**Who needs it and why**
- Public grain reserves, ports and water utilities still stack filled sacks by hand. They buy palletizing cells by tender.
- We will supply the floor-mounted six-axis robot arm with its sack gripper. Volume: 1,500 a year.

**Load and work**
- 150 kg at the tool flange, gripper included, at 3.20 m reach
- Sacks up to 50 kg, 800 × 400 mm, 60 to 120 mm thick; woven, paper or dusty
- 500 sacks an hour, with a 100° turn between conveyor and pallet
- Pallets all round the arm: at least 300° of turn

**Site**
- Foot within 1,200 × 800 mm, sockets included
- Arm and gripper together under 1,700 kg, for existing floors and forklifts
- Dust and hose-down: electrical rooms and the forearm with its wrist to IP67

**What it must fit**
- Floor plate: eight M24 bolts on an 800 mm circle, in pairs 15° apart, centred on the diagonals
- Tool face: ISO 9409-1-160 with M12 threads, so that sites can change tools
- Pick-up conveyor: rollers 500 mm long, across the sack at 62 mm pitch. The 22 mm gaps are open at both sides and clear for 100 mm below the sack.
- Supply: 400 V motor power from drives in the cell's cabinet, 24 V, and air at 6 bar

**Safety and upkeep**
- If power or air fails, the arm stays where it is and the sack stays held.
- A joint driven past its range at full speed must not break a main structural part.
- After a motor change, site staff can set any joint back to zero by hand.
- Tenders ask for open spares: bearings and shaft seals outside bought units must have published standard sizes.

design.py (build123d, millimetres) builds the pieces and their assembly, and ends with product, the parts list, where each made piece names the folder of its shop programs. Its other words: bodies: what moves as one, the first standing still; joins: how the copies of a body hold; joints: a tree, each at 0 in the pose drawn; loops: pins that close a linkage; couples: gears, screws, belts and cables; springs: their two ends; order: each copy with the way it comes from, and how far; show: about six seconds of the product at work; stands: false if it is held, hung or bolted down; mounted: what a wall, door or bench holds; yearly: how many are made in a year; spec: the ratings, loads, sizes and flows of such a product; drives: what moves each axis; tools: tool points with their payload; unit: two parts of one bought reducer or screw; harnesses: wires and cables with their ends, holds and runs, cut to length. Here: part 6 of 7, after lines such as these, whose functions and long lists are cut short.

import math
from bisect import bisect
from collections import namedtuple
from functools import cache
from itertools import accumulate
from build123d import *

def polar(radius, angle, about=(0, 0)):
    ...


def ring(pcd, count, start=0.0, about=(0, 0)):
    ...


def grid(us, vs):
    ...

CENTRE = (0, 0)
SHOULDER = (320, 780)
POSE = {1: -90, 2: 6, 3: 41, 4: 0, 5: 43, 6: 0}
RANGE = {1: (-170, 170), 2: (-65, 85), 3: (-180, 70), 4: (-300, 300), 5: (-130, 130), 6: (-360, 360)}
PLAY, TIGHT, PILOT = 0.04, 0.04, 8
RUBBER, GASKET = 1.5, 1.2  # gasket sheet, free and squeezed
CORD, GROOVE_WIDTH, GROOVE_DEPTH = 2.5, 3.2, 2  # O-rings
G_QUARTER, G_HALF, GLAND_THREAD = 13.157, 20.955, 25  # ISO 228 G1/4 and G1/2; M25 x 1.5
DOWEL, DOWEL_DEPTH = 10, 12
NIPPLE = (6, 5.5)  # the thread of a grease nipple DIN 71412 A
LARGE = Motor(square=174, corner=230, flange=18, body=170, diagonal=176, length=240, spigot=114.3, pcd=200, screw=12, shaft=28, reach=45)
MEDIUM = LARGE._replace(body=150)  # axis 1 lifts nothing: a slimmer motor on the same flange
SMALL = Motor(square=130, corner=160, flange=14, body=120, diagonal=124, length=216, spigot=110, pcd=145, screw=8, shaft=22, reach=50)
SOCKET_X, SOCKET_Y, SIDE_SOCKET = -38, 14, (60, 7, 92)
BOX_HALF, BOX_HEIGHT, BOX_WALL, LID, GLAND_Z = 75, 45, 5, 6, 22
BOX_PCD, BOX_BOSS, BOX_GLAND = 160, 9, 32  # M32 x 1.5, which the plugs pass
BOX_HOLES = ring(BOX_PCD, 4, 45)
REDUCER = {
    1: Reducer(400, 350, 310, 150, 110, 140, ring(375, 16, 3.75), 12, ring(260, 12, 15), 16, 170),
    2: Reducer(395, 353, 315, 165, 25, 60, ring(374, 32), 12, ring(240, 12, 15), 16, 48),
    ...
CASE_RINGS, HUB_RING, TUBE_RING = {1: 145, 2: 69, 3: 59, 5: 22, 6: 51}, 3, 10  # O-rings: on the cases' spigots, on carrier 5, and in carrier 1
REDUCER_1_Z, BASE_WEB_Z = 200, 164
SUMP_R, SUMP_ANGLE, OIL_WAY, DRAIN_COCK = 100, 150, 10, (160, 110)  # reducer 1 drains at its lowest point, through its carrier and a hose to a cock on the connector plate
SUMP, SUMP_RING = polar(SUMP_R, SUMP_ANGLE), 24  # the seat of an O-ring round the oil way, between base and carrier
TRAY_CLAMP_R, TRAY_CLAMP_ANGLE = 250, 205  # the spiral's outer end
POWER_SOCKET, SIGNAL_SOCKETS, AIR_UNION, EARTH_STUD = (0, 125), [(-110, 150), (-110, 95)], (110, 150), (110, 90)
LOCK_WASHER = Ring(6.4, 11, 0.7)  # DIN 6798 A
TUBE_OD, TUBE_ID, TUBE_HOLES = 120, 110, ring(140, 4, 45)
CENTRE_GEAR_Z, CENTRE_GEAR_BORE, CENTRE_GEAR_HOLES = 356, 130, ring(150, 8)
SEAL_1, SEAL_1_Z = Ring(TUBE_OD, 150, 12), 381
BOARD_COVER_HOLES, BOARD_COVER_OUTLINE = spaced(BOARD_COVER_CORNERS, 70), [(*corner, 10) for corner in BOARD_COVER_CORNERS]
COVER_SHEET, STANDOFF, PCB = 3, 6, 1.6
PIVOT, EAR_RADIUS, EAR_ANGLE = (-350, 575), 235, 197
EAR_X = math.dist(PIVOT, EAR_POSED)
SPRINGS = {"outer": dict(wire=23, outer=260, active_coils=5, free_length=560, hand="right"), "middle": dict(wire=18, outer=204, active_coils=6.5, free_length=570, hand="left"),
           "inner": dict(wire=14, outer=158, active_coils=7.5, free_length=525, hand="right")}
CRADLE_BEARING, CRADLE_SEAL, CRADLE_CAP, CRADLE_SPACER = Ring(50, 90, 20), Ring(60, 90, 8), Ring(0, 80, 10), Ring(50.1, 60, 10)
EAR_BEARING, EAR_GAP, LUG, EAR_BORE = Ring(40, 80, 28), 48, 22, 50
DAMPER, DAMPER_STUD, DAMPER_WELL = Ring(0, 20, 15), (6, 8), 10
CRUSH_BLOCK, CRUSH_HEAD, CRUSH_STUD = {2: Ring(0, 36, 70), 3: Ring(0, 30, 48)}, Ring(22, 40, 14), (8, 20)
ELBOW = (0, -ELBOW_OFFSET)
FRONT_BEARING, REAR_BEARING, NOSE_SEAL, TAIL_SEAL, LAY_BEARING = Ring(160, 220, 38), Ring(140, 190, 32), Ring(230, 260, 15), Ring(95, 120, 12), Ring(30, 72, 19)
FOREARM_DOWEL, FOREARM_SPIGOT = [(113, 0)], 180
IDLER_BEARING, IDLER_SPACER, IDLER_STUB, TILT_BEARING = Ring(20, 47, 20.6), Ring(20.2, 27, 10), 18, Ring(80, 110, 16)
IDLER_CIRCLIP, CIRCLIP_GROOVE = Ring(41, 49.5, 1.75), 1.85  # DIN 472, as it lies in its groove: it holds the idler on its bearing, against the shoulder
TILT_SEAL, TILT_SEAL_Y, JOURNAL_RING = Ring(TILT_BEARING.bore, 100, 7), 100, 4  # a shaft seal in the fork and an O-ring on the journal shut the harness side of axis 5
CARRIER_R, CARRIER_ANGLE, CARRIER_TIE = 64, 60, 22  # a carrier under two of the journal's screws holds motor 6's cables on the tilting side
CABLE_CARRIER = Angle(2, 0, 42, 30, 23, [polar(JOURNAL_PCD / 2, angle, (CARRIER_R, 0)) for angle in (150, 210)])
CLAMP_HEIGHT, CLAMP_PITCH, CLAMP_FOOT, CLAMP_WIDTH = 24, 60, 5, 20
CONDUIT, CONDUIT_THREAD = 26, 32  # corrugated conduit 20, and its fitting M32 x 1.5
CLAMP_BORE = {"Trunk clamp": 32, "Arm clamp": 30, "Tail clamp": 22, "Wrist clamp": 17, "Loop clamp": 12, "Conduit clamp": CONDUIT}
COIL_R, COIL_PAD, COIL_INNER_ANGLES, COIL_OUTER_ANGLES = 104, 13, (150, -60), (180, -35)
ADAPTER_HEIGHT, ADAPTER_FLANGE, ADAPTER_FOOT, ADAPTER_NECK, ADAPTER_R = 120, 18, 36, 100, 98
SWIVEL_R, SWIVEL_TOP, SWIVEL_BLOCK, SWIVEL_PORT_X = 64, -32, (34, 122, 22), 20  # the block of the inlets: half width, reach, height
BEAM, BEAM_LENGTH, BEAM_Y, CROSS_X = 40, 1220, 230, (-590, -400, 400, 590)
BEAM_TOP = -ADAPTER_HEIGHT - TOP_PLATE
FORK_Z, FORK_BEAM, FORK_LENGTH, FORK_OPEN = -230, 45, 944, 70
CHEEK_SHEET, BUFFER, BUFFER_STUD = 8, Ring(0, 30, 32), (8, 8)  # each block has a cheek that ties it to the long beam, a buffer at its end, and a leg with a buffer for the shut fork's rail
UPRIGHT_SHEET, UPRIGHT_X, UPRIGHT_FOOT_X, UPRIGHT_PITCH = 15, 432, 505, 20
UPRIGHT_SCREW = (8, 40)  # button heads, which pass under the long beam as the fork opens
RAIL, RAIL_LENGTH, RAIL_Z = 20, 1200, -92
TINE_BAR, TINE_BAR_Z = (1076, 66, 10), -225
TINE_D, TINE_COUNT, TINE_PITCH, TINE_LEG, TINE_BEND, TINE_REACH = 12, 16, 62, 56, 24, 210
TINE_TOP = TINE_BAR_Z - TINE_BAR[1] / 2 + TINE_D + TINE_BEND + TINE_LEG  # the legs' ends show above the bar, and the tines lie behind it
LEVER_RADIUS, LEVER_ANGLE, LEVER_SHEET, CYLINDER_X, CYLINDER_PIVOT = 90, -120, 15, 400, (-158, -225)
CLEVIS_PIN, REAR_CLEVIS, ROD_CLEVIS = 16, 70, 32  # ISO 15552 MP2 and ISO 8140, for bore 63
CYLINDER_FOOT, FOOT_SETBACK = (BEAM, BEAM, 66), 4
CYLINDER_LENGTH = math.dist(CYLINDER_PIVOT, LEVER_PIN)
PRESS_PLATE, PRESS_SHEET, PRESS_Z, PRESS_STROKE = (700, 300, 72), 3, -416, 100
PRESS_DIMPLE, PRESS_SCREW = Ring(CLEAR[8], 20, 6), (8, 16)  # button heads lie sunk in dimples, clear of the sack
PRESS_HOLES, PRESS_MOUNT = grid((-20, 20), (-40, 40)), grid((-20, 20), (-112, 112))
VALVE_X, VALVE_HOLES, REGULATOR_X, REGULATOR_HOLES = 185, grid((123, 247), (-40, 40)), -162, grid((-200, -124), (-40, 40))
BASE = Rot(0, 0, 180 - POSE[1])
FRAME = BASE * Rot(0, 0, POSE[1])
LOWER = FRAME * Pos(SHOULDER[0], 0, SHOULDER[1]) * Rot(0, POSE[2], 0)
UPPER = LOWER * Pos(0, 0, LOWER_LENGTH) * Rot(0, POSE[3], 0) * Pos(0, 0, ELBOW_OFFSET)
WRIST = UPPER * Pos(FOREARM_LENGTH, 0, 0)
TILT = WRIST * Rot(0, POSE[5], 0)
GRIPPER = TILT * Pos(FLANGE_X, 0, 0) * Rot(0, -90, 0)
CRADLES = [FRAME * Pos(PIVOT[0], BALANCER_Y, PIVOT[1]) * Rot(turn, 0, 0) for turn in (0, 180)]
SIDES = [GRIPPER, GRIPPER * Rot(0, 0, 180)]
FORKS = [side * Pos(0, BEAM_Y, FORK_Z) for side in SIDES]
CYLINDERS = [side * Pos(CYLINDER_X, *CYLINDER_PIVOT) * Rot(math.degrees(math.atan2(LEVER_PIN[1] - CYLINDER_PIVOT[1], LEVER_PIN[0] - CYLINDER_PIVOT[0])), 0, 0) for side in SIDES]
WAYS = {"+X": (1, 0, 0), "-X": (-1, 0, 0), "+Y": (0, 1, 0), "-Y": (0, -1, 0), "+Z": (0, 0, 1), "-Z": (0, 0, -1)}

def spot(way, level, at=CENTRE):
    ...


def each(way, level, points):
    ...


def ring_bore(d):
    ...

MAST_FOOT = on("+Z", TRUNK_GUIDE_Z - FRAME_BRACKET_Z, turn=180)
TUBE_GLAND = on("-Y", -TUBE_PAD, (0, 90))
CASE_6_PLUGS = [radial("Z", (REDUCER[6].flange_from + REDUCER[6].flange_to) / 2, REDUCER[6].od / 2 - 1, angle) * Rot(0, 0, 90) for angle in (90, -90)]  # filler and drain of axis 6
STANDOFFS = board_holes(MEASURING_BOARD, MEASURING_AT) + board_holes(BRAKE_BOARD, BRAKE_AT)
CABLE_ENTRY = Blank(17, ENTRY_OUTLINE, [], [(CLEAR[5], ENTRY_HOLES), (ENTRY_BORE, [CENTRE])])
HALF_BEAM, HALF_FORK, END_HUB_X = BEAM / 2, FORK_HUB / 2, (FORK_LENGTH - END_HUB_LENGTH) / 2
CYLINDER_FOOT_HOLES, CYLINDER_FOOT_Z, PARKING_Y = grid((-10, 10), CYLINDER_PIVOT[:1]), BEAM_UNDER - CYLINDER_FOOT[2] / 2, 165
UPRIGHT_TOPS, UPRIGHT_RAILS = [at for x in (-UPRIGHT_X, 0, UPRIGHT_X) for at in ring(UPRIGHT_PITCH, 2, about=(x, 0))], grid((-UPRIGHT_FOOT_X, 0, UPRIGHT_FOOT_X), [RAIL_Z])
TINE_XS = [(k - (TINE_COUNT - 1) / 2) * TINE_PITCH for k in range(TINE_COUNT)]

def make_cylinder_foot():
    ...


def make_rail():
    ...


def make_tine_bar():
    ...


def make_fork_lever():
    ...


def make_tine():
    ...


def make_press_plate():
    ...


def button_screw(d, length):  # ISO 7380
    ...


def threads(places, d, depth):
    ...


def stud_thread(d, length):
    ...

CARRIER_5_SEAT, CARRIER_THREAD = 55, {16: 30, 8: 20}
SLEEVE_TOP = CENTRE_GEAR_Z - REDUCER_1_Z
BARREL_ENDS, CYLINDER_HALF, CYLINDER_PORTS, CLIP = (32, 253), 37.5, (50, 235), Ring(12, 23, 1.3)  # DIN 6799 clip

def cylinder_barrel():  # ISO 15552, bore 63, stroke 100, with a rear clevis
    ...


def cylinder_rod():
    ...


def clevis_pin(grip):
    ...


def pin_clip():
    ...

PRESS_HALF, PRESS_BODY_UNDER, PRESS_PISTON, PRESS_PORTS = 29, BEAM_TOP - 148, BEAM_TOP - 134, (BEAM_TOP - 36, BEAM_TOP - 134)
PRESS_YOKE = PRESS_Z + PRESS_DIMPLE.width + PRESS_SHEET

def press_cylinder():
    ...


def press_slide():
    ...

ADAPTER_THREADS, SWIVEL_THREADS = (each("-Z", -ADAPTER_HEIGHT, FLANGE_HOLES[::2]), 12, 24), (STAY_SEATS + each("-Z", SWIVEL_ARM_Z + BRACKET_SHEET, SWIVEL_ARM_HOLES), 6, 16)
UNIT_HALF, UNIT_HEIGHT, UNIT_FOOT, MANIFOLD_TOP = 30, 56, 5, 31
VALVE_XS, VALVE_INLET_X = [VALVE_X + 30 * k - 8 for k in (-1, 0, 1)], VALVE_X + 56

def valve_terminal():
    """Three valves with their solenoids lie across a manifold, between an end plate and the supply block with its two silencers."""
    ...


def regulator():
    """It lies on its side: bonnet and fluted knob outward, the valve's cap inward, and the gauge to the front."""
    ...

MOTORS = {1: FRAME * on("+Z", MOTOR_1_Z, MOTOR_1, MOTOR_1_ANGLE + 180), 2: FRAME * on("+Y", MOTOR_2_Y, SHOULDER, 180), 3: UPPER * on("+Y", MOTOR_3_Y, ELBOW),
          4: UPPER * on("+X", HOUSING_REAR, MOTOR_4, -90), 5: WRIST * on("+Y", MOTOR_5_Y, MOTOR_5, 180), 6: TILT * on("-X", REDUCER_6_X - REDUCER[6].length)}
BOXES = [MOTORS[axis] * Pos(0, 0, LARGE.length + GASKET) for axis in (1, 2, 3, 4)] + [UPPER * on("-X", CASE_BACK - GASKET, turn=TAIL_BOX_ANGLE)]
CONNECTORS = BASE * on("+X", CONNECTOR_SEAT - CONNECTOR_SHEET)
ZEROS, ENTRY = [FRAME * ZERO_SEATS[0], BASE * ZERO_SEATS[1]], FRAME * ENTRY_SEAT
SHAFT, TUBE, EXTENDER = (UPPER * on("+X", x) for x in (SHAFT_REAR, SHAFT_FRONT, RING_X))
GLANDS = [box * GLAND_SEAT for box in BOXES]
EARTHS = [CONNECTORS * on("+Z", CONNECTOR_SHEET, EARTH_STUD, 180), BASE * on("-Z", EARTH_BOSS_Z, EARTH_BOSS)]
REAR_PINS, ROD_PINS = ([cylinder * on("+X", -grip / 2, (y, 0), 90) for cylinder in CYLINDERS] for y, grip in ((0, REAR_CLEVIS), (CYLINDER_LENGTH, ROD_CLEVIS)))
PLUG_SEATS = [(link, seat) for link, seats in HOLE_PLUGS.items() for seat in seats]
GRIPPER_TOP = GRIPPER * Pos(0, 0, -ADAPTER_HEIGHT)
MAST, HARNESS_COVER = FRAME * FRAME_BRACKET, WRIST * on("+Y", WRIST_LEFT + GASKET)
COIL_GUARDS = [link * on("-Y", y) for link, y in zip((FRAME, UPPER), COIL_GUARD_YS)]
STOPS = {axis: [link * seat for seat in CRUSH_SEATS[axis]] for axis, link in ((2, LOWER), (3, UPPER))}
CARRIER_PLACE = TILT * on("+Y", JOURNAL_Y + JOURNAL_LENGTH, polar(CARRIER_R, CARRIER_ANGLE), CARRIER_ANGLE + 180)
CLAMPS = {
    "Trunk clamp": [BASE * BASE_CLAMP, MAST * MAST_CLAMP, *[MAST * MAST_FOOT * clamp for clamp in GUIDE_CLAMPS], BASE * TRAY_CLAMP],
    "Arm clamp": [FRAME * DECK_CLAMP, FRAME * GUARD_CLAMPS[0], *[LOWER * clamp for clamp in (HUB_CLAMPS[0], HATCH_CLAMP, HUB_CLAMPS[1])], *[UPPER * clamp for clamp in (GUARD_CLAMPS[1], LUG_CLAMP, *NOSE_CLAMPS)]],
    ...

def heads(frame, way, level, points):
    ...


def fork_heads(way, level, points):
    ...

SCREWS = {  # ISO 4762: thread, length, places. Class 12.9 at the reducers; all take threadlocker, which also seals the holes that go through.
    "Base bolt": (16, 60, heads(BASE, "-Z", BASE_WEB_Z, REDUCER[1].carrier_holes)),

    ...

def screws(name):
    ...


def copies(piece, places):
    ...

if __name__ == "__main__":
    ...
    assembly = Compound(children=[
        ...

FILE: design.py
        *copies(make_rail(), [fork * Pos(0, HALF_FORK - RAIL / 2, RAIL_Z) for fork in FORKS]),  # Rail
        *copies(make_tine_bar(), fork_heads("-Y", HALF_FORK + UPRIGHT_SHEET + TINE_BAR[2], [CENTRE])),  # Tine bar
        *copies(make_tine(), fork_heads("+Z", TINE_TOP, grid(TINE_XS, [HALF_FORK + UPRIGHT_SHEET - TINE_D / 2]))),  # Tine
        *copies(make_fork_lever(), fork_heads("+X", CYLINDER_X - LEVER_SHEET / 2, [CENTRE])),  # Fork lever
        *copies(make_cylinder_foot(), [side * Pos(CYLINDER_X, CYLINDER_PIVOT[0] - FOOT_SETBACK, CYLINDER_FOOT_Z) for side in SIDES]),  # Cylinder foot
        *copies(cylinder_barrel(), CYLINDERS),  # Cylinder barrel
        *copies(cylinder_rod(), CYLINDERS),  # Cylinder rod
        *copies(clevis_pin(REAR_CLEVIS), REAR_PINS),  # Rear pin
        *copies(clevis_pin(ROD_CLEVIS), ROD_PINS),  # Rod pin
        *copies(pin_clip(), [pin * Pos(0, 0, grip) for pins, grip in ((REAR_PINS, REAR_CLEVIS), (ROD_PINS, ROD_CLEVIS)) for pin in pins]),  # Pin clip
        GRIPPER * press_cylinder(),  # Press cylinder-1
        GRIPPER * press_slide(),  # Press slide-1
        GRIPPER * Pos(0, 0, PRESS_Z) * make_press_plate(),  # Press plate-1
        GRIPPER_TOP * valve_terminal(),  # Valve box-1
        GRIPPER_TOP * regulator(),  # Regulator-1
        *screws("Base bolt"),  # Base bolt
        *screws("Tube screw"),  # Tube screw
        *screws("Connector screw"),  # Connector screw
        *screws("Socket screw"),  # Socket screw
        *screws("Earth screw"),  # Earth screw
        *screws("Base clamp screw"),  # Base clamp screw
        *screws("Stop pin screw"),  # Stop pin screw
        *screws("Reducer 1 screw"),  # Reducer 1 screw
        *screws("Centre gear screw"),  # Centre gear screw
        *screws("Reducer 2 screw"),  # Reducer 2 screw
        *screws("Frame motor screw"),  # Frame motor screw
        *screws("Frame lid screw"),  # Frame lid screw
        *screws("Frame clamp screw"),  # Frame clamp screw
        *screws("Tab screw"),  # Tab screw
        *screws("Trunk guide screw"),  # Trunk guide screw
        *screws("Spiral cam screw"),  # Spiral cam screw
        *screws("Spiral hub screw"),  # Spiral hub screw
        *screws("Tray clamp screw"),  # Tray clamp screw
        *screws("Tray screw"),  # Tray screw
        *screws("Coil clamp screw"),  # Coil clamp screw
        *screws("Shoulder guard screw"),  # Shoulder guard screw
        *screws("Elbow guard screw"),  # Elbow guard screw
        *screws("Board cover screw"),  # Board cover screw
        *screws("Board screw"),  # Board screw
        *screws("Guard screw"),  # Guard screw
        *screws("Zero plate screw"),  # Zero plate screw
        *screws("Entry screw"),  # Entry screw
        *screws("Cradle bolt"),  # Cradle bolt
        *screws("Guide screw"),  # Guide screw
        *screws("End cover screw"),  # End cover screw
        *screws("Rear cap screw"),  # Rear cap screw
        *screws("Piston bolt"),  # Piston bolt
        *screws("Shoulder bolt"),  # Shoulder bolt
        *screws("Elbow bolt"),  # Elbow bolt
        *screws("Ear lock screw"),  # Ear lock screw
        *screws("Arm clamp screw"),  # Arm clamp screw
        *screws("Hatch screw"),  # Hatch screw
        *screws("Guard foot screw"),  # Guard foot screw
        *screws("Reducer 3 screw"),  # Reducer 3 screw
        *screws("Gear case screw"),  # Gear case screw
        *screws("Case cover screw"),  # Case cover screw
        *screws("Housing motor screw"),  # Housing motor screw
        *screws("Housing lid screw"),  # Housing lid screw
        *screws("Tail lid screw"),  # Tail lid screw
        *screws("Housing clamp screw"),  # Housing clamp screw
        *screws("Wheel screw"),  # Wheel screw
        *screws("Root screw"),  # Root screw
        *screws("Extender screw"),  # Extender screw
        *screws("Wrist screw"),  # Wrist screw
        *screws("Tube cover screw"),  # Tube cover screw
        *screws("Reducer 5 screw"),  # Reducer 5 screw
        *screws("Motor 5 screw"),  # Motor 5 screw
        *screws("Wrist clamp screw"),  # Wrist clamp screw
        *screws("Gear cover screw"),  # Gear cover screw
        *screws("Harness cover screw"),  # Harness cover screw
        *screws("Cover clamp screw"),  # Cover clamp screw
        *screws("Tilt bolt"),  # Tilt bolt
        *screws("Journal screw"),  # Journal screw
        *screws("Reducer 6 screw"),  # Reducer 6 screw
        *screws("Motor 6 screw"),  # Motor 6 screw
        *screws("Flange screw"),  # Flange screw
        *screws("Adapter screw"),  # Adapter screw
        *screws("Stay screw"),  # Stay screw
        *screws("Swivel arm screw"),  # Swivel arm screw
        *screws("Swivel clamp screw"),  # Swivel clamp screw
        *screws("Gripper screw"),  # Gripper screw
        *screws("Top plate screw"),  # Top plate screw
        *screws("Cross beam screw"),  # Cross beam screw
        *screws("Block screw"),  # Block screw
        *screws("Cylinder foot screw"),  # Cylinder foot screw
        *screws("Parking pin screw"),  # Parking pin screw
        *screws("Press mount screw"),  # Press mount screw
        *screws("Valve screw"),  # Valve screw
        *copies(button_screw(*PRESS_SCREW), heads(GRIPPER, "-Z", PRESS_Z + PRESS_DIMPLE.width, PRESS_HOLES)),  # Press plate screw
        *copies(button_screw(*UPRIGHT_SCREW), fork_heads("+Y", HALF_FORK + UPRIGHT_SHEET, UPRIGHT_TOPS)),  # Upright screw
        *screws("Rail screw"),  # Rail screw
        *screws("Cheek screw"),  # Cheek screw
        *screws("Stop leg screw"),  # Stop leg screw
        *screws("Tine bar screw"),  # Tine bar screw
        *screws("Lever screw"),  # Lever screw
    ])


# ---------------------------------------------------------------- Wiring

def point(frame, x, y, z):
    return [round(v, 3) for v in (frame * Pos(x, y, z)).position]


def heading(frame, way):
    way = Vector(WAYS.get(way, way)).normalized()
    return [round(v, 6) + 0.0 for v in (frame * Pos(way)).position - frame.position]


def through(frame, *points):
    return [point(frame, *p) for p in points]


def end(copy, by, frame, at, out, row=None, **more):
    return {"on": copy, "by": by, "at": point(frame, *at), "out": heading(frame, out), **({"row": heading(frame, row)} if row else {}), **more}


def breakout(frame, at, along):
    return {"at": point(frame, *at), "along": heading(frame, along)}


def hold(copy, frame, at, along):
    return {"by": copy, **breakout(frame, at, along)}


def sleeved(*via, cover="sleeve"):
    return {"via": list(via), "cover": cover}

def coil(frame, start, finish, about, turns, r):
    """The points of a coil of radius r between two clamps, round an axis along the frame's y. It makes about so many turns, clockwise if they are negative."""
    (y0, a0), (y1, a1) = ((p.Y, math.degrees(math.atan2(p.Z - about[1], p.X - about[0]))) for k in (start, finish) for p in [(frame.inverse() * CLAMPS["Arm clamp"][k - 1]).position])
    sweep, count = 360 * turns + (a1 - a0 + 180) % 360 - 180, 8 * abs(turns)
    return through(frame, *[spot("Y", y0 + (y1 - y0) * k / count, polar(r if 1 < k < count - 1 else COIL_R, a0 + sweep * k / count, about)) for k in range(1, count)])


def cable(kind, d, start, finish, nets, colours, amps, first_pins=(1, 1), screen=None):
    """screen: its net, and its pin at each end."""
    cores = [[net, str(first_pins[0] + k), str(first_pins[1] + k), colour, a] for k, (net, colour, a) in enumerate(zip(nets, colours, amps))]
    return {"kind": kind, "d": d, "from": start, "to": finish, "cores": cores + ([[*map(str, screen), "screen", 0]] if screen else [])}


def resolver_nets(axis):
    """Three pairs and the screen. Each three axes share an exciter."""
    return [f"{winding}_{side}" for winding in (f"EXC{(axis + 2) // 3}", f"SIN{axis}", f"COS{axis}") for side in "PN"] + ["GND"]


def brake_nets(axis):
    return [f"BRAKE{axis}", "GND", f"PTC{axis - 1}", f"PTC{axis}"]


# Rails, all from the controller's cabinet, which holds the drives and whose stop circuit cuts them:
#   motor phases, 400 V from one drive each, 8 A (axis 1), 13 A (axes 2 to 4) or 5 A (axes 5 and 6) at rated torque and about two thirds of that over a cycle, by the power socket and a cable to each motor whose screen is earthed at both ends;
#   24 V, 4.3 A for the brakes (RELEASE), by the power socket to the brake board, and from there with the PTC loop in one cable to each motor; the buttons' own 24 V is live only while a key switch in the cabinet is held;
#   24 V, 0.1 A and RS-485 by signal socket 1 to the measuring board, and from there 4 V at 10 kHz, 35 mA by a screened cable to each resolver;
#   24 V, 0.13 A for the gripper's three valves by signal socket 2, and air at 6 bar by the union.
AXIS_GROUPS, BRAKE_AMPS, RESOLVER_AMPS = {"J2": (1, 2, 3), "J3": (4, 5, 6)}, {1: 0.8, 2: 0.8, 3: 0.8, 4: 0.8, 5: 0.55, 6: 0.55}, 0.035
BRAKE_FEED, BUS_NETS = ["+24V", "PTC0", "GND", "RELEASE", "PTC6", "GND"], ["+24V", "GND", "BUS_A", "BUS_B", "GND"]
PHASE_COLOURS, COLOURS = ["brown", "black", "grey", "green-yellow"], ["white", "brown", "green", "yellow", "grey", "pink"]
SCREEN_PINS = 32  # those after it in the power socket take the motor cables' screens


def motor_parts(axis):
    size, k = ("Medium", 1) if axis == 1 else ("Large", axis - 1) if axis < 5 else ("Small", axis - 4)
    return [f"{size} motor-{k}", f"{size} rotor-{k}", f"Large O-ring-{axis}" if axis < 5 else f"Small O-ring-{k}"]


def motor_ends(axis):
    """Phases and signals have a plug each."""
    power, (x, y, z), row = ("Mega-Fit 2x3", (SOCKET_X, SOCKET_Y, LARGE.length + GASKET + GLAND_Z), "+Y") if axis < 5 else ("Mini-Fit 2x3", SIDE_SOCKET, "+Z")
    return {f"{name} {axis}": end(motor_parts(axis)[0], plug, MOTORS[axis], (x, side * y, z), "+X", row) for name, plug, side in (("motor", power, 1), ("signal", "Micro-Fit 2x6", -1))}


def motor_cables(axis):
    large, (group, k) = axis < 5, divmod(axis - 1, 3)
    amps = 8 if axis == 1 else 13 if large else 5  # rated; in the bundle they need cores insulated for 90 C
    return [cable(f"4x{2.5 if large else 0.75} screened robot cable 600 V", 10.1 if large else 6.9, "power", f"motor {axis}", [f"U{axis}", f"V{axis}", f"W{axis}", "PE"], PHASE_COLOURS, [amps] * 3 + [0], (4 * axis - 3, 1),
                  ("PE", SCREEN_PINS + axis, 5)),
            cable("6x0.14 screened twisted-pair robot cable", 5, f"resolvers {group + 1}", f"signal {axis}", resolver_nets(axis), COLOURS, [RESOLVER_AMPS] * 2 + [0.001] * 4, (7 * k + 1, 1), ("GND", 7 * k + 7, 7)),
            cable("4x0.25 robot cable", 4.8, f"brakes {group + 1}", f"signal {axis}", brake_nets(axis), COLOURS, [BRAKE_AMPS[axis]] * 2 + [0.01] * 2, (4 * k + 1, 8))]


def tool_lines(plugs, fittings):
    return [cable("4x0.25 robot cable", 4.8, *plugs, ["FORK1", "FORK2", "PRESS", "0V"], COLOURS, (0.04, 0.04, 0.04, 0.13)), {"kind": "PU hose 10x7", "d": 10, "from": fittings[0], "to": fittings[1]}]


def tool_joints(out, other):
    """The tool's cable and hose part from the arm's behind the tube cover."""
    return {name: end("Forearm tube-1", by, UPPER, (TOOL_JOINT_X, *at), out, mates=f"{other}.{name}") for name, by, at in (("tool", "M12 4", (90, -33)), ("tool air", "fitting", (79, -57)))}


SOCKET_BACK, TOOL_JOINT_X, SWIVEL_PORT_Z = 12, 420, SWIVEL_TOP - 10
ARM_HARNESS = {
    "name": "Arm", "after": "Pin clip-4",
    "ends": {
        "power": end("Connector plate-1", "heavy-duty 46", CONNECTORS, (*POWER_SOCKET, SOCKET_BACK), "+Z", drawn="Power socket-1", amps=16),
        **{name: end("Connector plate-1", "M23 12", CONNECTORS, (*at, SOCKET_BACK), "+Z", drawn=f"Signal socket-{k + 1}", keyed=f"insert turned {20 * k} degrees") for k, (name, at) in enumerate(zip(("bus", "customer"), SIGNAL_SOCKETS))},
        "air": end("Air union-1", "fitting", CONNECTORS, (*AIR_UNION, SOCKET_BACK), "+Z"),
        **{name: end(f"Earth screw-{k + 1}", "ring M6", EARTHS[k], (0, 0, LOCK_WASHER.width), "+X", "+Z") for k, name in enumerate(("earth", "base earth"))},
        **{name: {"board": f"{board} board-1", "ref": f"J{k + 1}"}  # no two of these plugs have the same size
           for board, names in (("Measuring", ("measuring", "resolvers 1", "resolvers 2")), ("Brake", ("brake feed", "brakes 1", "brakes 2"))) for k, name in enumerate(names)},
        **{name: socket for axis in POSE for name, socket in motor_ends(axis).items()},
        **tool_joints("+X", "Tool"),
    },
    "holds": {  # the harness goes in with its plugs on; clamps, glands and entry close round it afterwards
        **{f"{name.split()[0].lower()} {k + 1}": {**hold(f"{name}-{k + 1}", clamp, (0, 0, CLAMP_HEIGHT), "+X"), "after": "Gland-1"} for name, clamps in CLAMPS.items() if name != "Conduit clamp" for k, clamp in enumerate(clamps)},
        **{f"gland {k + 1}": hold(f"Gland-{k + 1}" if k < 4 else "Tail gland-1", seat, (0, 0, 8), "+Z") for k, seat in enumerate(GLANDS)},
        "entry": hold("Cable entry-1", ENTRY, (0, 0, CABLE_ENTRY.thickness / 2), "+Z"),
        "carrier": {"tie": "Cable carrier-1", **breakout(CARRIER_PLACE, (CABLE_CARRIER.sheet + CLAMP_BORE["Loop clamp"] / 2, 0, CARRIER_TIE), "+Y")},
        "frame": breakout(FRAME, (0, 0, 610), "+Z"),
        "pedestal": breakout(FRAME, (-20, 134, 580), "-Z"),
        "elbow": breakout(UPPER, (165, 184, -50), "-Z"),
        "forearm": breakout(WRIST, (-520, -28, 0), "+X"),
    },
    "runs": [
        sleeved("power", 256, "trunk 1"), *[[name, 285, "trunk 1"] for name in ("bus", "customer", "air")],
        ["earth", 320, *through(BASE, (-590, 65, 92)), "trunk 1"], ["base earth", 215, "trunk 1"],
        # The cables lie loose and greased in a flat spiral round axis 1, which winds and unwinds on the tray; then they climb the guide
        sleeved("trunk 1", 245, *through(BASE, (-310, -12, 100)), "trunk 5"),
        ["trunk 5", 1860, *through(BASE, *[(*polar(r, TRAY_CLAMP_ANGLE + 45 * k), 32) for k, r in enumerate((240, 228, 216, 208, 202, 198, 192, 184, 168, 146), 1)]), "trunk 4"],
        sleeved("trunk 4", 320, *through(MAST * MAST_FOOT, (96, 58, 49), (45, 74, 60), (8, 32, 100)), "trunk 3"), sleeved("trunk 3", 381, "trunk 2"),
        sleeved("trunk 2", 20, "frame"),
        sleeved("frame", 102, "gland 1"),
        sleeved("frame", 245, *through(FRAME, (-10, 62, 676)), "pedestal"),
        sleeved("pedestal", 735, *through(FRAME, (-45, 150, 520), (-66, 195, 458), (-45, 265, 465), (70, 337, 610), (130, 391, 740)), "gland 2"),
        sleeved("pedestal", 178, "entry"),
        *[["entry", length, name] for name, length in (("measuring", 280), ("resolvers 1", 240), ("resolvers 2", 270), ("brake feed", 230), ("brakes 1", 215), ("brakes 2", 210))],
        sleeved("frame", 530, *through(FRAME, (24, -56, 672), (50, -110, 600), (72, -106, 500), (132, -104, 446)), "arm 1"),
        sleeved("arm 1", 455, *through(FRAME, (248, -268, 428), (258, -322, 500), (232, -328, 630)), "arm 2"),
        # In the coils they lie loose and greased as well, and only bend
        ["arm 2", 715, *coil(LOWER, 2, 3, CENTRE, -1, COIL_R), "arm 3"],
        sleeved("arm 3", 900, *through(LOWER, (-30, -198, 150), (10, -205, 320), (0, -175, 515), (0, -228, 740)), "arm 4"),
        sleeved("arm 4", 310, *through(LOWER, (-22, -274, 1080)), "arm 5"),
        ["arm 5", 1420, *coil(UPPER, 5, 6, ELBOW, 2, 120), "arm 6"],
        sleeved("arm 6", 345, *through(UPPER, (185, -366, -112)), "arm 7"),
        sleeved("arm 7", 385, *through(UPPER, (222, -172, 28), (172, -118, 128)), "arm 8"),
        sleeved("arm 8", 285, *through(UPPER, (158, 126, 130)), "arm 9"),
        sleeved("arm 9", 61, "elbow"),
        sleeved("elbow", 224, *through(UPPER, (180, 204, -135), (155, 222, -190)), "gland 3"),
        sleeved("elbow", 368, *through(UPPER, (156, 230, -130), (98, 288, -152), (36, 275, -122)), "gland 4"),
        *[[f"gland {axis}", length, f"{name} {axis}"] for axis in (1, 2, 3, 4) for name, length in (("motor", 108), ("signal", 120))],
        sleeved("elbow", 541, *through(UPPER, (120, 172, -104), (0, 165, -92), (-140, 162, -135), (-235, 160, -163)), "tail 1"),
        sleeved("tail 1", 205, *through(UPPER, (-377, 150, -154), (-400, 112, -112)), "gland 5"),
        sleeved("gland 5", 1577, *through(UPPER, (-377, 14, -14), (-292, -9, 9), (0, 0, 0), (700, -20, 10)), "forearm"),
        sleeved("forearm", 59, "wrist 1"),
        ["wrist 1", 64, "motor 5"], ["wrist 1", 69, "signal 5"],
        # Motor 6's cables cross axis 5 as a flat spiral, which winds and unwinds under the harness cover
        ["wrist 1", 470, *through(WRIST, (-420, 0, -35), (-412, 80, -45), (-360, 140, -40)), "loop 1"],
        sleeved("loop 1", 770, *through(WRIST, *[spot("Y", 148, polar(96 - 4 * k, 45 * k - 90)) for k in range(10)]), "carrier"),
        *[["carrier", length, *through(TILT, spot("Y", 150, polar(42, CARRIER_ANGLE + 60)), (0, 112, 0)), name] for name, length in (("motor 6", 178), ("signal 6", 172))],
        *[["forearm", length, *through(WRIST, (-482, -8, -10), (-468, 20, -25), (-520, 52, -45)), *through(UPPER, (680, 60, -35), (560, 76, -38)), name] for name, length in (("tool", 790), ("tool air", 830))],
    ],
    "wires": [["PE", f"power.{pin}", f"{name}.1", "2.5 mm2 green-yellow"] for pin, name in ((31, "earth"), (32, "base earth"))],
    "cables": [
        *[line for axis in POSE for line in motor_cables(axis)],
        cable("6x0.75 robot cable", 7.5, "power", "brake feed", BRAKE_FEED, COLOURS, (4.3, 0.01, 2.2, 4.3, 0.01, 2.2), (25, 1)),
        cable("4x0.25 screened twisted-pair robot cable", 5.4, "bus", "measuring", BUS_NETS, COLOURS, (0.1, 0.1, 0.02, 0.02), screen=("GND", 5, 5)),
        *tool_lines(("customer", "tool"), ("air", "tool air")),
    ],
}
TOOL_HARNESS = {
    "name": "Tool", "after": "Cable entry-1",
    "ends": {
        **tool_joints("-X", "Arm"),
        "swivel": end("Swivel ring-1", "M12 4", GRIPPER, (-SWIVEL_PORT_X, SWIVEL_BLOCK[1], SWIVEL_PORT_Z), "+Y"),
        "swivel air": end("Swivel ring-1", "fitting", GRIPPER, (SWIVEL_PORT_X, SWIVEL_BLOCK[1], SWIVEL_PORT_Z), "+Y"),
    },
    "holds": {
        "outlet": hold("Conduit fitting-1", TUBE * TUBE_GLAND, (0, 0, 8), "+Z"),
        **{f"conduit {k}": {**hold(f"Conduit clamp-{k}", clamp, (0, 0, CLAMP_HEIGHT), "+X"), "after": "Conduit clamp-2"} for k, clamp in enumerate(CLAMPS["Conduit clamp"], 1)},
    },
    "runs": [
        *[[name, length, *through(UPPER, (335, 64, -30), (298, 10, -72)), "outlet"] for name, length in (("tool", 225), ("tool air", 240))],
        sleeved("outlet", 885, *through(UPPER, (316, 0, -195), (376, -4, -212), (500, -12, -175), (684, -24, -150), (950, -40, -140)), "conduit 1", cover="conduit 20"),
        sleeved("conduit 1", 555, *through(WRIST, (-415, 55, -195), (-305, 128, -222), (-190, 170, -160)), "conduit 2", cover="conduit 20"),
        sleeved("conduit 2", 930, *through(WRIST, (-10, 262, 70), (10, 300, 185), (65, 335, 280), (146, 348, 310), (215, 340, 272), (248, 312, 175), (228, 275, 55)), "conduit 3", cover="conduit 20"),
        ["conduit 3", 265, *through(GRIPPER, (125, 236, -48), (20, 234, -48)), "swivel"], ["conduit 3", 240, *through(GRIPPER, (120, 224, -46), (50, 205, -46)), "swivel air"],
    ],
    "cables": tool_lines(("tool", "swivel"), ("tool air", "swivel air")),
}
OIL_DRAIN = {
    "name": "Oil drain", "after": "Pin clip-4",
    "ends": {"sump": end("Drain nipple-1", "fitting", BASE, (*SUMP, BASE_WEB_Z - 16), "-Z"), "cock": end("Drain cock-1", "fitting", CONNECTORS, (*DRAIN_COCK, SOCKET_BACK), "+Z")},
    "holds": {"tie": {"tie": "Trunk clamp-1", **breakout(BASE, (-400, 27, 122), "+X")}},  # it keeps the hose above the spiral
    "runs": [["sump", 345, *through(BASE, (-140, 46, 106)), "tie", 320, *through(BASE, (-510, 125, 70)), "cock"]],
    "cables": [{"kind": "PU hose 10x7", "d": 10, "from": "sump", "to": "cock"}],
}
PORT_Z, HOSE_Z, FEED_Z = 20 - ADAPTER_HEIGHT, 16 - ADAPTER_HEIGHT, 34 - ADAPTER_HEIGHT


def side_port(copy, x, side):
    return end(copy, "fitting", GRIPPER, (x, side * UNIT_HALF, PORT_Z), (0, side, 0))


def valve_feed(name, by, side, line, length):
    """From the foot of the rotary feed-through to the valves' supply block."""
    ends = {"start": end("Adapter-1", by, GRIPPER, (*polar(ADAPTER_R, side * 45), PORT_Z), (1, side, 0)), "finish": end("Valve box-1", by, GRIPPER, (VALVE_INLET_X, side * UNIT_HALF, FEED_Z), (0, side, 0))}
    return {"name": name, "ends": ends, "runs": [["start", length, *through(GRIPPER, (180, side * 135, FEED_Z)), "finish"]], "cables": [tool_lines(ends, list(ends))[line]]}


def cylinder_port(k, y):
    return end(f"Cylinder barrel-{k}", "fitting", CYLINDERS[k - 1], (-CYLINDER_HALF, y, 0), "-X")


def press_port(side, z):
    return end("Press cylinder-1", "fitting", GRIPPER, (side * PRESS_HALF, -20, z), (side, 0, 0))


def air_hose(name, start, length, way, finish):
    return {"name": name, "ends": {"start": start, "finish": finish}, "runs": [["start", length, *through(GRIPPER, *way), "finish"]], "cables": [{"kind": "PU hose 6x4", "d": 6, "from": "start", "to": "finish"}]}


HARNESSES = [
    ARM_HARNESS, TOOL_HARNESS, OIL_DRAIN,
    valve_feed("Valve cable", "M12 4", 1, 0, 200), valve_feed("Valve air", "fitting", -1, 1, 280),
    air_hose("Fork 1 open", side_port("Valve box-1", VALVE_XS[2], -1), 318, [(210, -110, -135), (255, -112, -226)], cylinder_port(1, CYLINDER_PORTS[0])),
    air_hose("Fork 1 shut", side_port("Valve box-1", VALVE_XS[2], 1), 360, [(210, 110, -135), (255, 86, -260)], cylinder_port(1, CYLINDER_PORTS[1])),
    air_hose("Fork 2 open", side_port("Valve box-1", VALVE_XS[1], 1), 750, [(130, 160, HOSE_Z), (-90, 160, HOSE_Z), (-170, 136, -150), (-250, 114, -229)], cylinder_port(2, CYLINDER_PORTS[0])),
    air_hose("Fork 2 shut", side_port("Valve box-1", VALVE_XS[0], 1), 795, [(110, 142, HOSE_Z), (-90, 140, HOSE_Z), (-170, 105, -150), (-250, -36, -263)], cylinder_port(2, CYLINDER_PORTS[1])),
    air_hose("Press up", side_port("Valve box-1", VALVE_XS[1], -1), 370, [(175, -110, -135), (135, -50, -250)], press_port(1, PRESS_PORTS[1])),
    air_hose("Regulator feed", side_port("Valve box-1", VALVE_XS[0], -1), 465, [(100, -138, HOSE_Z), (-100, -132, HOSE_Z)], side_port("Regulator-1", REGULATOR_X + 12, -1)),
    air_hose("Press down", side_port("Regulator-1", REGULATOR_X - 12, -1), 310, [(-178, -110, -135), (-125, -45, -178)], press_port(-1, PRESS_PORTS[0])),
]


# ---------------------------------------------------------------- Product

def made(material, finish, *names):
    return {name: {"folder": name.lower().replace(" ", "_"), "material": material, "finish": finish} for name in names}


def unit(name, finish, grams, material="steel", **more):
    return {"bought": name, "finish": finish, "material": material, "grams": grams, **more}


def reducer(axis, name, grams, input_grams):
    size = REDUCER[axis]
    holes = {"case": threads(each("+Z", size.length, ring(SMALL.pcd, 4, 45)), SMALL.screw, 14) + threads(CASE_6_PLUGS, G_QUARTER, 11) if axis == 6 else [],
             "carrier": threads(each("-Z", 0, size.carrier_holes), size.carrier_screw, CARRIER_THREAD[size.carrier_screw]) if axis != 5 else [],
             "input": threads(each("+Z", SLEEVE_TOP, CENTRE_GEAR_HOLES), 8, 19) if axis == 1 else []}
    return {f"Reducer {axis} {part}": unit(name, "blackened steel", share, threads=holes[part]) for part, share in (("case", grams // 3), ("carrier", grams - grams // 3 - input_grams), ("input", input_grams))}


def bearing(name, kind, size, grams):
    return {f"{name} bearing {part}": unit(f"{kind} {size.bore}x{size.od}x{size.width}", "steel", grams / 2) for part in ("inner", "outer")}


def seal(size, grams):
    return unit(f"radial shaft seal with dust lip DIN 3760 AS {size.bore}x{size.od}x{size.width}", "black rubber", grams, "rubber NBR")


def some(name, *numbers):
    return [f"{name}-{k}" for k in numbers]


def one(*names):
    return [f"{name}-1" for name in names]


def every(*names):
    return [f"{name}-{k + 1}" for name in names for k in range(len(SCREWS[name][2]))]


def half(name, count, side):
    return some(name, *range((side - 1) * count + 1, side * count + 1))


def hinge(name, parent, frame, at, axis, limits=None, moves=None):
    return {"name": name, "type": "hinge", "on": parent, "moves": moves or name, "at": point(frame, *at), "axis": heading(frame, axis), **({"range": list(limits)} if limits else {})}


def slide(name, parent, frame, at, axis, limits):
    return {**hinge(name, parent, frame, at, axis, limits), "type": "slide"}


def main_axis(axis, parent, link, frame, at, way):
    return hinge(f"axis {axis}", parent, frame, at, way, [end - POSE[axis] for end in RANGE[axis]], link)


def put(names, frame, way, travel=80):
    return {"put": [names] if isinstance(names, str) else names, "from": heading(frame, way), "travel": travel}


def put_along(names, *moves):
    return {"put": [names] if isinstance(names, str) else names, "path": [[round(travel * v, 3) for v in heading(frame, way)] for frame, way, travel in moves]}


def fasten(name, *numbers):
    """The steps that drive a set of screws, one for each way that they point."""
    _, length, places = SCREWS[name]
    ways = {}
    for k in numbers or range(1, len(places) + 1):
        ways.setdefault(tuple(heading(places[k - 1], "+Z")), []).append(f"{name}-{k}")
    return [{"put": names, "from": list(way), "travel": length + 2} for way, names in ways.items()]


def fasten_beside(name, frame):
    """The steps for screws that come in from the side of a tube along frame's z, behind its flange."""
    _, length, places = SCREWS[name]
    outward = [(frame.inverse() * place).position for place in places]
    return [put_along(f"{name}-{k + 1}", (place, "+Z", length + 2), (frame, (out.X, out.Y, 0), 40)) for k, (place, out) in enumerate(zip(places, outward))]


def group(name, first, *steps):
    return {"group": name, "steps": [{"put": [first] if isinstance(first, str) else first}, *steps]}


def pinion(axis):
    """Reducers 2, 3 and 6 come with a loose input pinion, which goes on the motor at the bench and slides into mesh with it."""
    return f"Pinion {axis}-1" if axis in (1, 4, 5) else f"Reducer {axis} input-1"


def whole_reducer(axis):
    return [name for name in one(*(f"Reducer {axis} {part}" for part in ("case", "carrier", "input"))) if name != pinion(axis)]


def rings(name, k=1):
    return [f"{name} bearing inner-{k}", f"{name} bearing outer-{k}"]


def motor_steps(axis, travel, *further):
    stator, rotor, o_ring_copy = motor_parts(axis)
    steps = [put(o_ring_copy, MOTORS[axis], "-Z", 60), put(pinion(axis), MOTORS[axis], "-Z", 60)]
    if axis < 5:
        steps += [put(f"Box gasket-{axis}", MOTORS[axis], "+Z"), put(f"Connection box-{axis}", MOTORS[axis], "+Z")]
    return [group(f"motor {axis}", [stator, rotor], *steps), put_along(f"@motor {axis}", (MOTORS[axis], "+Z", travel), *further)]


def boxed_motors(*axes):
    return [name for k in axes for name in (*motor_parts(k)[::2], f"Connection box-{k}", f"Box lid-{k}", f"Gland-{k}", *some("Box gasket", k, k + len(BOXES)))]


def cradle_steps(k):
    cradle = CRADLES[k - 1]
    return [put(f"Cradle spacer-{k}", cradle, "+Y", 40),
            group(f"cradle {k}", f"Cradle bracket-{k}", put(rings("Cradle", k), cradle, "-Y", 40), put(f"Cradle seal-{k}", cradle, "-Y", 20), put(f"Cradle cap-{k}", cradle, "+Y", 20)),
            put(f"@cradle {k}", cradle, "+Y", 50)]


def plugs(link):
    return [f"Hole plug-{k}" for k, (owner, _) in enumerate(PLUG_SEATS, 1) if owner == link]


def stop_steps(axis):
    return [put(name, seat, "+Z", 20) for k, seat in enumerate(STOPS[axis], 1) for n in [2 * (axis - 2) + k] for name in (f"Block stud-{n}", f"Crush block {axis}-{k}", f"Damper-{n}")]


def guard_steps(k, name):
    guard = COIL_GUARDS[k - 1]
    return [group(name.lower(), f"{name}-1", put(f"Arm clamp-{4 * k - 2}", guard, "-Z", 20), *fasten("Coil clamp screw", 2 * k - 1, 2 * k)), put(f"@{name.lower()}", guard, "+Z", 60), *fasten(f"{name} screw")]


def fork_parts(k):
    return [f"Fork beam-{k}", f"Middle upright-{k}", f"Rail-{k}", f"Tine bar-{k}", f"Fork lever-{k}", *half("Pivot pin", 2, k), *half("End upright", 2, k), *half("Tine", TINE_COUNT, k),
            f"Middle hub-{k}", *half("End hub", 2, k), *half("Upright screw", 6, k), *half("Rail screw", 3, k), *half("Tine bar screw", 6, k), *half("Lever screw", 2, k)]


def fork_steps(k):
    fork, ends = FORKS[k - 1], ((2 * k - 1, "+X", "-X"), (2 * k, "-X", "+X"))
    return [group(f"fork {k}", f"Fork beam-{k}", *[put(f"Pivot pin-{n}", fork, out, 30) for n, out, _ in ends],
                  put(f"Middle hub-{k}", fork, "+X", 550), *[put(f"End hub-{n}", fork, out, 190) for n, out, _ in ends],
                  put(f"Fork lever-{k}", fork, "-Z", 20), put(half("Lever screw", 2, k), fork, "+Z"),
                  put([f"Middle upright-{k}", *half("End upright", 2, k)], fork, "+Y", 20), put(f"Rail-{k}", fork, "-Y", 20), put(half("Upright screw", 6, k) + half("Rail screw", 3, k), fork, "+Y", 45),
                  group(f"comb {k}", f"Tine bar-{k}", put(half("Tine", TINE_COUNT, k), fork, "-Y", 30)), put(f"@comb {k}", fork, "-Z", 70), put(half("Tine bar screw", 6, k), fork, "-Y", 30),
                  *[step for n, out, inward in ends for step in (group(f"block {n}", f"Bearing block-{n}", put(f"Pivot bush-{n}", fork, inward, 40), put([f"Grease nipple-{n + 1}", f"Buffer-{n}"], fork, out, 10),
                                                                       put(f"Stop leg-{n}", fork, "-Y", 20), put(half("Stop leg screw", 2, n), fork, "-Y", 25), put(f"Buffer-{n + 4}", fork, "+Y", 10)), put(f"@block {n}", fork, out, 45))]),
            put_along(f"@fork {k}", (fork, "-Z", 10), (fork, "+Y", 240))]


def cylinder_steps(k):
    return [put_along([f"Cylinder barrel-{k}", f"Cylinder rod-{k}"], (CYLINDERS[k - 1], "-Z", 60), (CYLINDERS[k - 1], "+X", 280)),
            put([f"Rear pin-{k}", f"Rod pin-{k}"], CYLINDERS[k - 1], "-X"), put(some("Pin clip", k, k + 2), CYLINDERS[k - 1], "-Z", 25)]


WHITE, IRON, ALLOY, SHEET, BAR = "#e3e0d5 paint", "ductile iron", "aluminium A356", "mild steel S235", "aluminium 6061-T6"
SPRING_NAMES = [f"{which.title()} spring" for which in SPRINGS]
O_RINGS = {"Large": LARGE.spigot, "Small": SMALL.spigot, "Hub": REDUCER[5].hub, "Tube": TUBE_OD, "Drain": SUMP_RING - 2 * (CORD - GROOVE_DEPTH), "Extender": FOREARM_SPIGOT, "Journal": TILT_BEARING.bore,
           **{f"Reducer {axis}": REDUCER[axis].body for axis in CASE_RINGS}}
RATIO = {1: 35.61, 2: 235, 3: 192.75, 5: 81, 6: 121}
EAR_STROKE = [math.dist(PIVOT, SHOULDER) - EAR_RADIUS - EAR_X - 0.1, math.dist(PIVOT, polar(EAR_RADIUS, EAR_ANGLE - RANGE[2][1], SHOULDER)) - EAR_X + 0.1]
ROD_STROKE = math.dist(CYLINDER_PIVOT, polar(LEVER_RADIUS, LEVER_ANGLE + FORK_OPEN, (BEAM_Y, FORK_Z))) - CYLINDER_LENGTH

product = {
    "name": "Six-axis palletizing robot, 150 kg at 3.20 m, with sack gripper",
    "yearly": 1500,
    "pieces": {
        **made(IRON, WHITE, "Base", "Frame", "Lower arm", "Arm housing", "Forearm tube", "Tilt housing", "Balancer housing", "End cover", "Cradle bracket", "Link ear"),
        **made(IRON, "cast iron", "Axis 4 shaft"),
        **made(ALLOY, WHITE, "Gear case", "Case cover", "Arm extender", "Wrist housing", "Harness cover", "Gear cover", "Connection box", "Box lid"),
        **made("case-hardening steel 16MnCr5", "steel", "Pinion 1", "Centre gear", "Pinion 4", "Lay gear", "Layshaft", "Wheel 4", "Pinion 5", "Idler", "Wheel 5"),
        **made("steel C45", "steel", "Sealing tube", "Tail sleeve", "Journal", "Idler axle", "Idler spacer", "Piston", "Ear spacer", "Cradle spacer", "Bearing shim"),
        **made("alloy steel 42CrMo4", "blackened steel", "Tool flange", "Ear shaft", "Stop pin"),
        **made("steel C45", "zinc steel", "Guide sleeve", "Parking pin"),
        **made("hardened shaft steel", "chrome", "Pull rod"),
        **made("spring steel", "blackened steel", *SPRING_NAMES),
        **made("acetal (POM)", "black plastic", "Protection tube", "Spiral cam", "Spiral hub"),
        **made(SHEET, WHITE, "Connector plate", "Board cover", "Hatch cover", "Cable guard", "Guard strut", "Guard foot", "Rear cap"),
        **made(SHEET, "black paint", "Tube cover", "Guard frame", "Fork lever"),
        **made(SHEET, "zinc steel", "Cable tray", "Trunk bracket", "Trunk guide", "Cable carrier", "Swivel stay", "Swivel arm"),
        **made(SHEET, "#8a6d2f paint", "Tine bar"),
        **made("structural steel S355", "#8a6d2f paint", "Tine"),
        **made("stainless steel 304", "stainless steel", "Zero plate"),
        **made("rubber NBR", "black rubber", "Button guard", "Box gasket", "Wrist gasket", "Gear gasket", "Tube gasket"),
        **made("foam", "black rubber", "Connector gasket", "Board gasket"),
        **made("FR4", "green", "Measuring board", "Brake board"),
        **made(BAR, "#d8d0b8 paint", "Top plate", "Long beam", "Cross beam", "Bearing block", "Cylinder foot", "Fork beam", "Rail", "End upright", "Middle upright", "Cheek plate", "Stop leg"),
        **made(BAR, "black paint", "End hub", "Middle hub"),
        **made(BAR, WHITE, "Shoulder guard", "Elbow guard", "Guard post"),
        **made("aluminium 5052-H32", "aluminium", "Press plate"),
        **made("aluminium 1050-H14", "aluminium", "Crush block 2", "Crush block 3"),
        "Large motor": unit(large := "AC servo motor 400 V 7.3 kW, 35 Nm at 2000 rpm, 90 Nm peak, 4000 rpm at most, with shaft seal, 24 V brake of 42 Nm, resolver (4 V, 10 kHz, ratio 0.5) and PTC",
                            "#cfccc2 paint", 21000, threads=threads(each("+Z", LARGE.length, BOX_HOLES), 5, 11)),
        "Large rotor": unit(large, "steel", 6000),
        "Medium motor": unit(medium := "AC servo motor 400 V 4.5 kW, 21.5 Nm at 2000 rpm, 55 Nm peak, 4000 rpm at most, with shaft seal, 24 V brake of 26 Nm, resolver (4 V, 10 kHz, ratio 0.5) and PTC",
                             "#cfccc2 paint", 15000, threads=threads(each("+Z", MEDIUM.length, BOX_HOLES), 5, 11)),
        "Medium rotor": unit(medium, "steel", 4500),
        "Small motor": unit(small := "AC servo motor 400 V 2 kW, 9.5 Nm at 2000 rpm, 30 Nm peak, 5000 rpm at most, with shaft seal, 24 V brake of 12 Nm, resolver (4 V, 10 kHz, ratio 0.5) and PTC", "black paint", 7700),
        "Small rotor": unit(small, "steel", 2300),
        **reducer(1, "hollow cycloidal reducer size 320, ratio 35.61, with main bearings", 80000, 9000),
        **reducer(2, "cycloidal reducer size 700, ratio 235, with main bearings and input pinion", 102000, 2800),
        **reducer(3, "cycloidal reducer size 500, ratio 192.75, with main bearings and input pinion", 57000, 1700),
        **reducer(5, "cycloidal reducer size 125, ratio 81, with main bearings and input shaft", 14000, 380),
        **reducer(6, "cycloidal reducer size 80, ratio 121, with main bearings, motor flange and input pinion", 12000, 290),
        **bearing("Front", "taper roller bearing 32932", FRONT_BEARING, 4200), **bearing("Rear", "taper roller bearing 32928", REAR_BEARING, 2500),
        **bearing("Lay", "ball bearing 6306", LAY_BEARING, 350), **bearing("Idler", "double-row angular-contact ball bearing 3204", IDLER_BEARING, 160),
        **bearing("Tilt", "sealed ball bearing 61916-2RS", TILT_BEARING, 400), **bearing("Cradle", "ball bearing 6210", CRADLE_BEARING, 460),
        **bearing("Ear", "sealed spherical roller bearing BS2-2208-2RS", EAR_BEARING, 570),
        "Axis 1 seal": seal(SEAL_1, 110), "Nose seal": seal(NOSE_SEAL, 260), "Tail seal": seal(TAIL_SEAL, 75), "Cradle seal": seal(CRADLE_SEAL, 45), "Tilt seal": seal(TILT_SEAL, 35),

        "Idler circlip": unit(f"internal circlip DIN 472 {IDLER_BEARING.od}x{IDLER_CIRCLIP.width}", "blackened steel", 7, "spring steel", flexible=True),
        "Cradle cap": unit("sealing end cap 80x10", "#cfccc2 plastic", 50, "rubber NBR"),
        **{f"{name} O-ring": {"bought": f"ORING {ring_bore(spigot)}x{CORD}"} for name, spigot in O_RINGS.items()},
        "Rod bush": unit("plain bearing bush 50x56x40 with grease grooves from end to end", "bronze", 170, "bronze"),
        "Rod wiper": unit("double-lip rod wiper seal 50x58x4", "black rubber", 5, "rubber NBR"),
        "Grease nipple": unit("grease nipple DIN 71412 A M6", "zinc steel", 3, threads=stud_thread(*NIPPLE)),
        "Cover spacer": unit("spacer sleeve 6.4x9x3.5", "stainless steel", 0.9),
        "Vent": unit("pressure-equalising membrane vent G1/4 with O-ring, IP67", "black plastic", 5, "PA6", threads=stud_thread(G_QUARTER, 8)),
        "Pivot bush": unit("flanged plain bearing bush 20x25x30", "bronze", 55, "bronze"),
        "Damper": unit("conical rubber buffer 20x15 with M6 stud", "black rubber", 9, "rubber", threads=stud_thread(*DAMPER_STUD)),
        "Large oil plug": unit("magnetic oil plug G1/2 with O-ring", "blackened steel", 60, threads=stud_thread(G_HALF, 12)),
        "Small oil plug": unit("magnetic oil plug G1/4 with O-ring", "blackened steel", 20, threads=stud_thread(G_QUARTER, 8)),
        "Hole plug": unit("push-in blanking plug for a 9 mm hole", "#e3e0d5 plastic", 0.3, "LDPE"),
        **{name: unit(f"split cable gland M32x1.5, IP67, with slit insert for {count} cables", "black plastic", 35, "PA6", threads=stud_thread(BOX_GLAND, 10)) for name, count in (("Gland", 3), ("Tail gland", 8))},
        "Cable entry": unit("split cable entry frame for a 46x46 cut-out, IP67, with gasket and slit inserts for 14 cables", "black plastic", 90, "PA6"),
        "Pinion bearing": unit("needle roller bearing without inner ring NK 20/16, 20x28x16", "steel", 27),
        "Conduit fitting": unit("fitting M32x1.5 for corrugated conduit 20", "black plastic", 25, "PA6", threads=stud_thread(CONDUIT_THREAD, 10)),
        "Power socket": unit("heavy-duty bulkhead connector size 24 B, 46 crimp contacts, 500 V 16 A", "grey paint", 330, "aluminium"),
        "Signal socket": unit("M23 panel connector, 12 contacts", "nickel", 80, "brass", threads=stud_thread(GLAND_THREAD, 12)),
        "Air union": unit("bulkhead air union G1/4", "nickel", 50, "brass", threads=stud_thread(G_QUARTER, 12)),
        "Drain nipple": unit("hose nipple G1/4 with O-ring", "nickel", 25, "brass", threads=stud_thread(G_QUARTER, 10)),
        "Drain cock": unit("bulkhead oil drain coupling G1/4, self-closing, with cap", "nickel", 60, "brass", threads=stud_thread(G_QUARTER, 12)),
        **{name: unit(f"hinged cushioned saddle clamp {bore} mm", "black plastic", 25, "PA6") for name, bore in CLAMP_BORE.items()},
        "Earth lock washer": unit("serrated lock washer DIN 6798 A 6.4", "zinc steel", 0.4),
        "Ear stud": {"bought": "ROD M24x60"}, "Standoff": {"bought": f"STANDOFF M3x{STANDOFF}"},
        "Block stud": {"bought": "ROD M{}x{}".format(*CRUSH_STUD)}, "Press plate screw": {"bought": "ISO7380 M{}x{}".format(*PRESS_SCREW)}, "Upright screw": {"bought": "ISO7380 M{}x{}".format(*UPRIGHT_SCREW)},
        "Dowel": {"bought": "ISO2338 10x24"}, "Pivot pin": {"bought": "ISO2338 20x55"}, "Pin clip": {"bought": "DIN6799 12"},
        **{name: unit(f"diamond locating pin, hardened, shank {d} p6 x {DOWEL_DEPTH}, head {d - PLAY} x {DOWEL_DEPTH}", "steel", grams) for name, d, grams in (("Cover dowel", DOWEL, 11), ("Flange dowel", 12, 16))},
        "Rear pin": unit("grooved clevis pin with head, 16 mm, grip 70", "zinc steel", 125), "Rod pin": unit("grooved clevis pin with head, 16 mm, grip 32", "zinc steel", 65),
        # The lock holds a shut fork with 170 Nm beside the air's 110, against 180 in a fast swing; air on the opening side frees it
        "Cylinder barrel": unit(cylinder := "pneumatic cylinder ISO 15552 63x100, 6 bar, with end-position lock of 2000 N for the retracted rod, rear clevis and rod clevis", "dark grey paint", 2200, "aluminium"),
        "Cylinder rod": unit(cylinder, "steel", 1000),
        "Press cylinder": unit(guided := "guided pneumatic cylinder 50x100, 6 bar", "aluminium", 3200, "aluminium", threads=threads(each("+Z", BEAM_TOP, PRESS_MOUNT), 8, 19)),
        "Press slide": unit(guided, "steel", 2600, threads=threads(each("-Z", PRESS_YOKE, PRESS_HOLES), 8, 17)),
        "Adapter": unit(swivel := "rotary feed-through for flange ISO 9409-1-160, 1500 Nm, with one air way G1/4 of 10 bar and four slip rings 60 V 2 A on M12 sockets", "aluminium", 5200, "aluminium", threads=threads(*ADAPTER_THREADS)),
        "Swivel ring": unit(swivel, "aluminium", 1100, "aluminium", threads=threads(*SWIVEL_THREADS)),
        "Buffer": unit("conical rubber buffer 30x32 with M8 stud", "black rubber", 35, "rubber", threads=stud_thread(*BUFFER_STUD)),
        "Valve box": unit("valve terminal, three 5/2 spring-return solenoid valves 24 V 1 W, with inlet check valve, throttling silencers and M12 socket", "grey plastic", 900, "aluminium"),  # without current the forks stay shut
        "Regulator": unit("air pressure regulator with gauge and backflow function (built-in bypass check valve), 0.5 to 6 bar", "dark grey plastic", 550, "aluminium"),
        **{name: {"bought": f"ISO4762 M{d}x{length}"} for name, (d, length, _) in SCREWS.items()},
    },
    "bodies": {
        "base": one("Base"),
        "frame": [*one("Frame", "Stop pin", "Zero plate", "Axis 1 seal", "Reducer 1 case", "Reducer 1 O-ring", "Reducer 2 case", "Reducer 2 O-ring", "Board cover", "Board gasket", "Button guard", "Guard frame",
                       "Measuring board", "Brake board", "Trunk bracket", "Trunk guide", "Spiral cam", "Spiral hub", "Cable entry", "Vent", "Shoulder guard"),
                  *boxed_motors(1, 2), *plugs("frame"), *some("Trunk clamp", 2, 3, 4), *some("Standoff", *range(1, len(STANDOFFS) + 1)), *some("Cover spacer", *range(1, len(BOARD_COVER_HOLES) + 1)), *some("Large oil plug", 1, 2, 3, 4),
                  *[f"{name}-{k}" for name in ("Arm clamp", "Coil clamp screw", "Cradle bracket", "Cradle bearing outer", "Cradle seal", "Cradle cap", "Tab screw", "Zero plate screw") for k in (1, 2)],
                  *every("Stop pin screw", "Reducer 1 screw", "Reducer 2 screw", "Frame motor screw", "Frame lid screw", "Frame clamp screw", "Board cover screw", "Board screw", "Guard screw", "Entry screw", "Cradle bolt", "Shoulder guard screw",
                         "Trunk guide screw", "Spiral cam screw", "Spiral hub screw")],
        "lower arm": [*one("Lower arm", "Hatch cover", "Cable guard", "Guard strut", "Guard foot", "Reducer 2 carrier", "Reducer 3 carrier", "Ear shaft", "Ear bearing inner", "Ear spacer"), *some("Arm clamp", 3, 4, 5), *plugs("lower arm"),
                      *[f"{name}-{k}" for name in ("Crush block 2", "Block stud", "Damper") for k in (1, 2)], *every("Shoulder bolt", "Elbow bolt", "Ear lock screw", "Arm clamp screw", "Hatch screw", "Guard foot screw")],
        "arm housing": [*one("Arm housing", "Gear case", "Case cover", "Reducer 3 case", "Reducer 3 O-ring", "Front bearing outer", "Rear bearing outer", "Nose seal", "Tail seal", "Pinion bearing", "Tail clamp", "Tail gland"), *boxed_motors(3, 4),
                        *some("Lay bearing outer", 1, 2), *some("Dowel", 1, 2), "Cover dowel-1", *some("Small oil plug", 1, 2, 3, 4), *some("Arm clamp", 6, 7, 8, 9), "Connection box-5", "Box lid-5", *some("Box gasket", 5, 10),
                        *one("Elbow guard", "Guard post"), *some("Crush block 3", 1, 2), *[f"{name}-{k}" for name in ("Block stud", "Damper", "Coil clamp screw") for k in (3, 4)],
                        *every("Reducer 3 screw", "Gear case screw", "Case cover screw", "Housing motor screw", "Housing lid screw", "Tail lid screw", "Housing clamp screw", "Elbow guard screw")],
        "forearm": [*one("Axis 4 shaft", "Wheel 4", "Bearing shim", "Tail sleeve", "Front bearing inner", "Rear bearing inner", "Forearm tube", "Tube cover", "Tube gasket", "Arm extender", "Wrist housing", "Wrist gasket", "Harness cover", "Gear cover",
                         "Gear gasket", "Reducer 5 case", "Reducer 5 O-ring", "Small motor", "Small O-ring", "Idler axle", "Idler spacer", "Idler bearing inner", "Tilt bearing outer", "Wrist clamp", "Loop clamp", "Conduit fitting", "Conduit clamp"),
                    "Tilt seal-1", "Conduit clamp-2", *some("Extender O-ring", 1, 2), *some("Dowel", 3, 4), *some("Small oil plug", 5, 6),
                    *every("Wheel screw", "Root screw", "Extender screw", "Wrist screw", "Tube cover screw", "Reducer 5 screw", "Motor 5 screw", "Wrist clamp screw", "Gear cover screw", "Harness cover screw", "Cover clamp screw")],
        "tilt housing": [*one("Tilt housing", "Journal", "Tilt bearing inner", "Reducer 5 carrier", "Hub O-ring", "Journal O-ring", "Reducer 6 case", "Reducer 6 O-ring", "Cable carrier", "Swivel ring", "Swivel stay", "Swivel arm"),
                         "Conduit clamp-3", "Small motor-2", "Small O-ring-2", *some("Small oil plug", 7, 8),
                         *every("Tilt bolt", "Journal screw", "Reducer 6 screw", "Motor 6 screw", "Stay screw", "Swivel arm screw", "Swivel clamp screw")],
        "gripper": [*one("Tool flange", "Reducer 6 carrier", "Adapter", "Top plate", "Press cylinder", "Valve box", "Regulator"), "Dowel-5", *some("Grease nipple", 2, 3, 4, 5), *some("Buffer", *range(1, 9)),
                    *[f"{name}-{k}" for name in ("Flange dowel", "Long beam", "Parking pin", "Cylinder foot", "Rear pin", "Pin clip") for k in (1, 2)], *[f"{name}-{k}" for name in ("Cross beam", "Bearing block", "Pivot bush", "Cheek plate", "Stop leg") for k in (1, 2, 3, 4)],
                    *every("Flange screw", "Adapter screw", "Gripper screw", "Top plate screw", "Cross beam screw", "Block screw", "Cylinder foot screw", "Parking pin screw", "Press mount screw", "Valve screw", "Cheek screw", "Stop leg screw")],
        **{f"rotor {axis}": [motor_parts(axis)[1], pinion(axis)] for axis in POSE},
        "centre gear": [*one("Centre gear", "Reducer 1 input"), *every("Centre gear screw")],
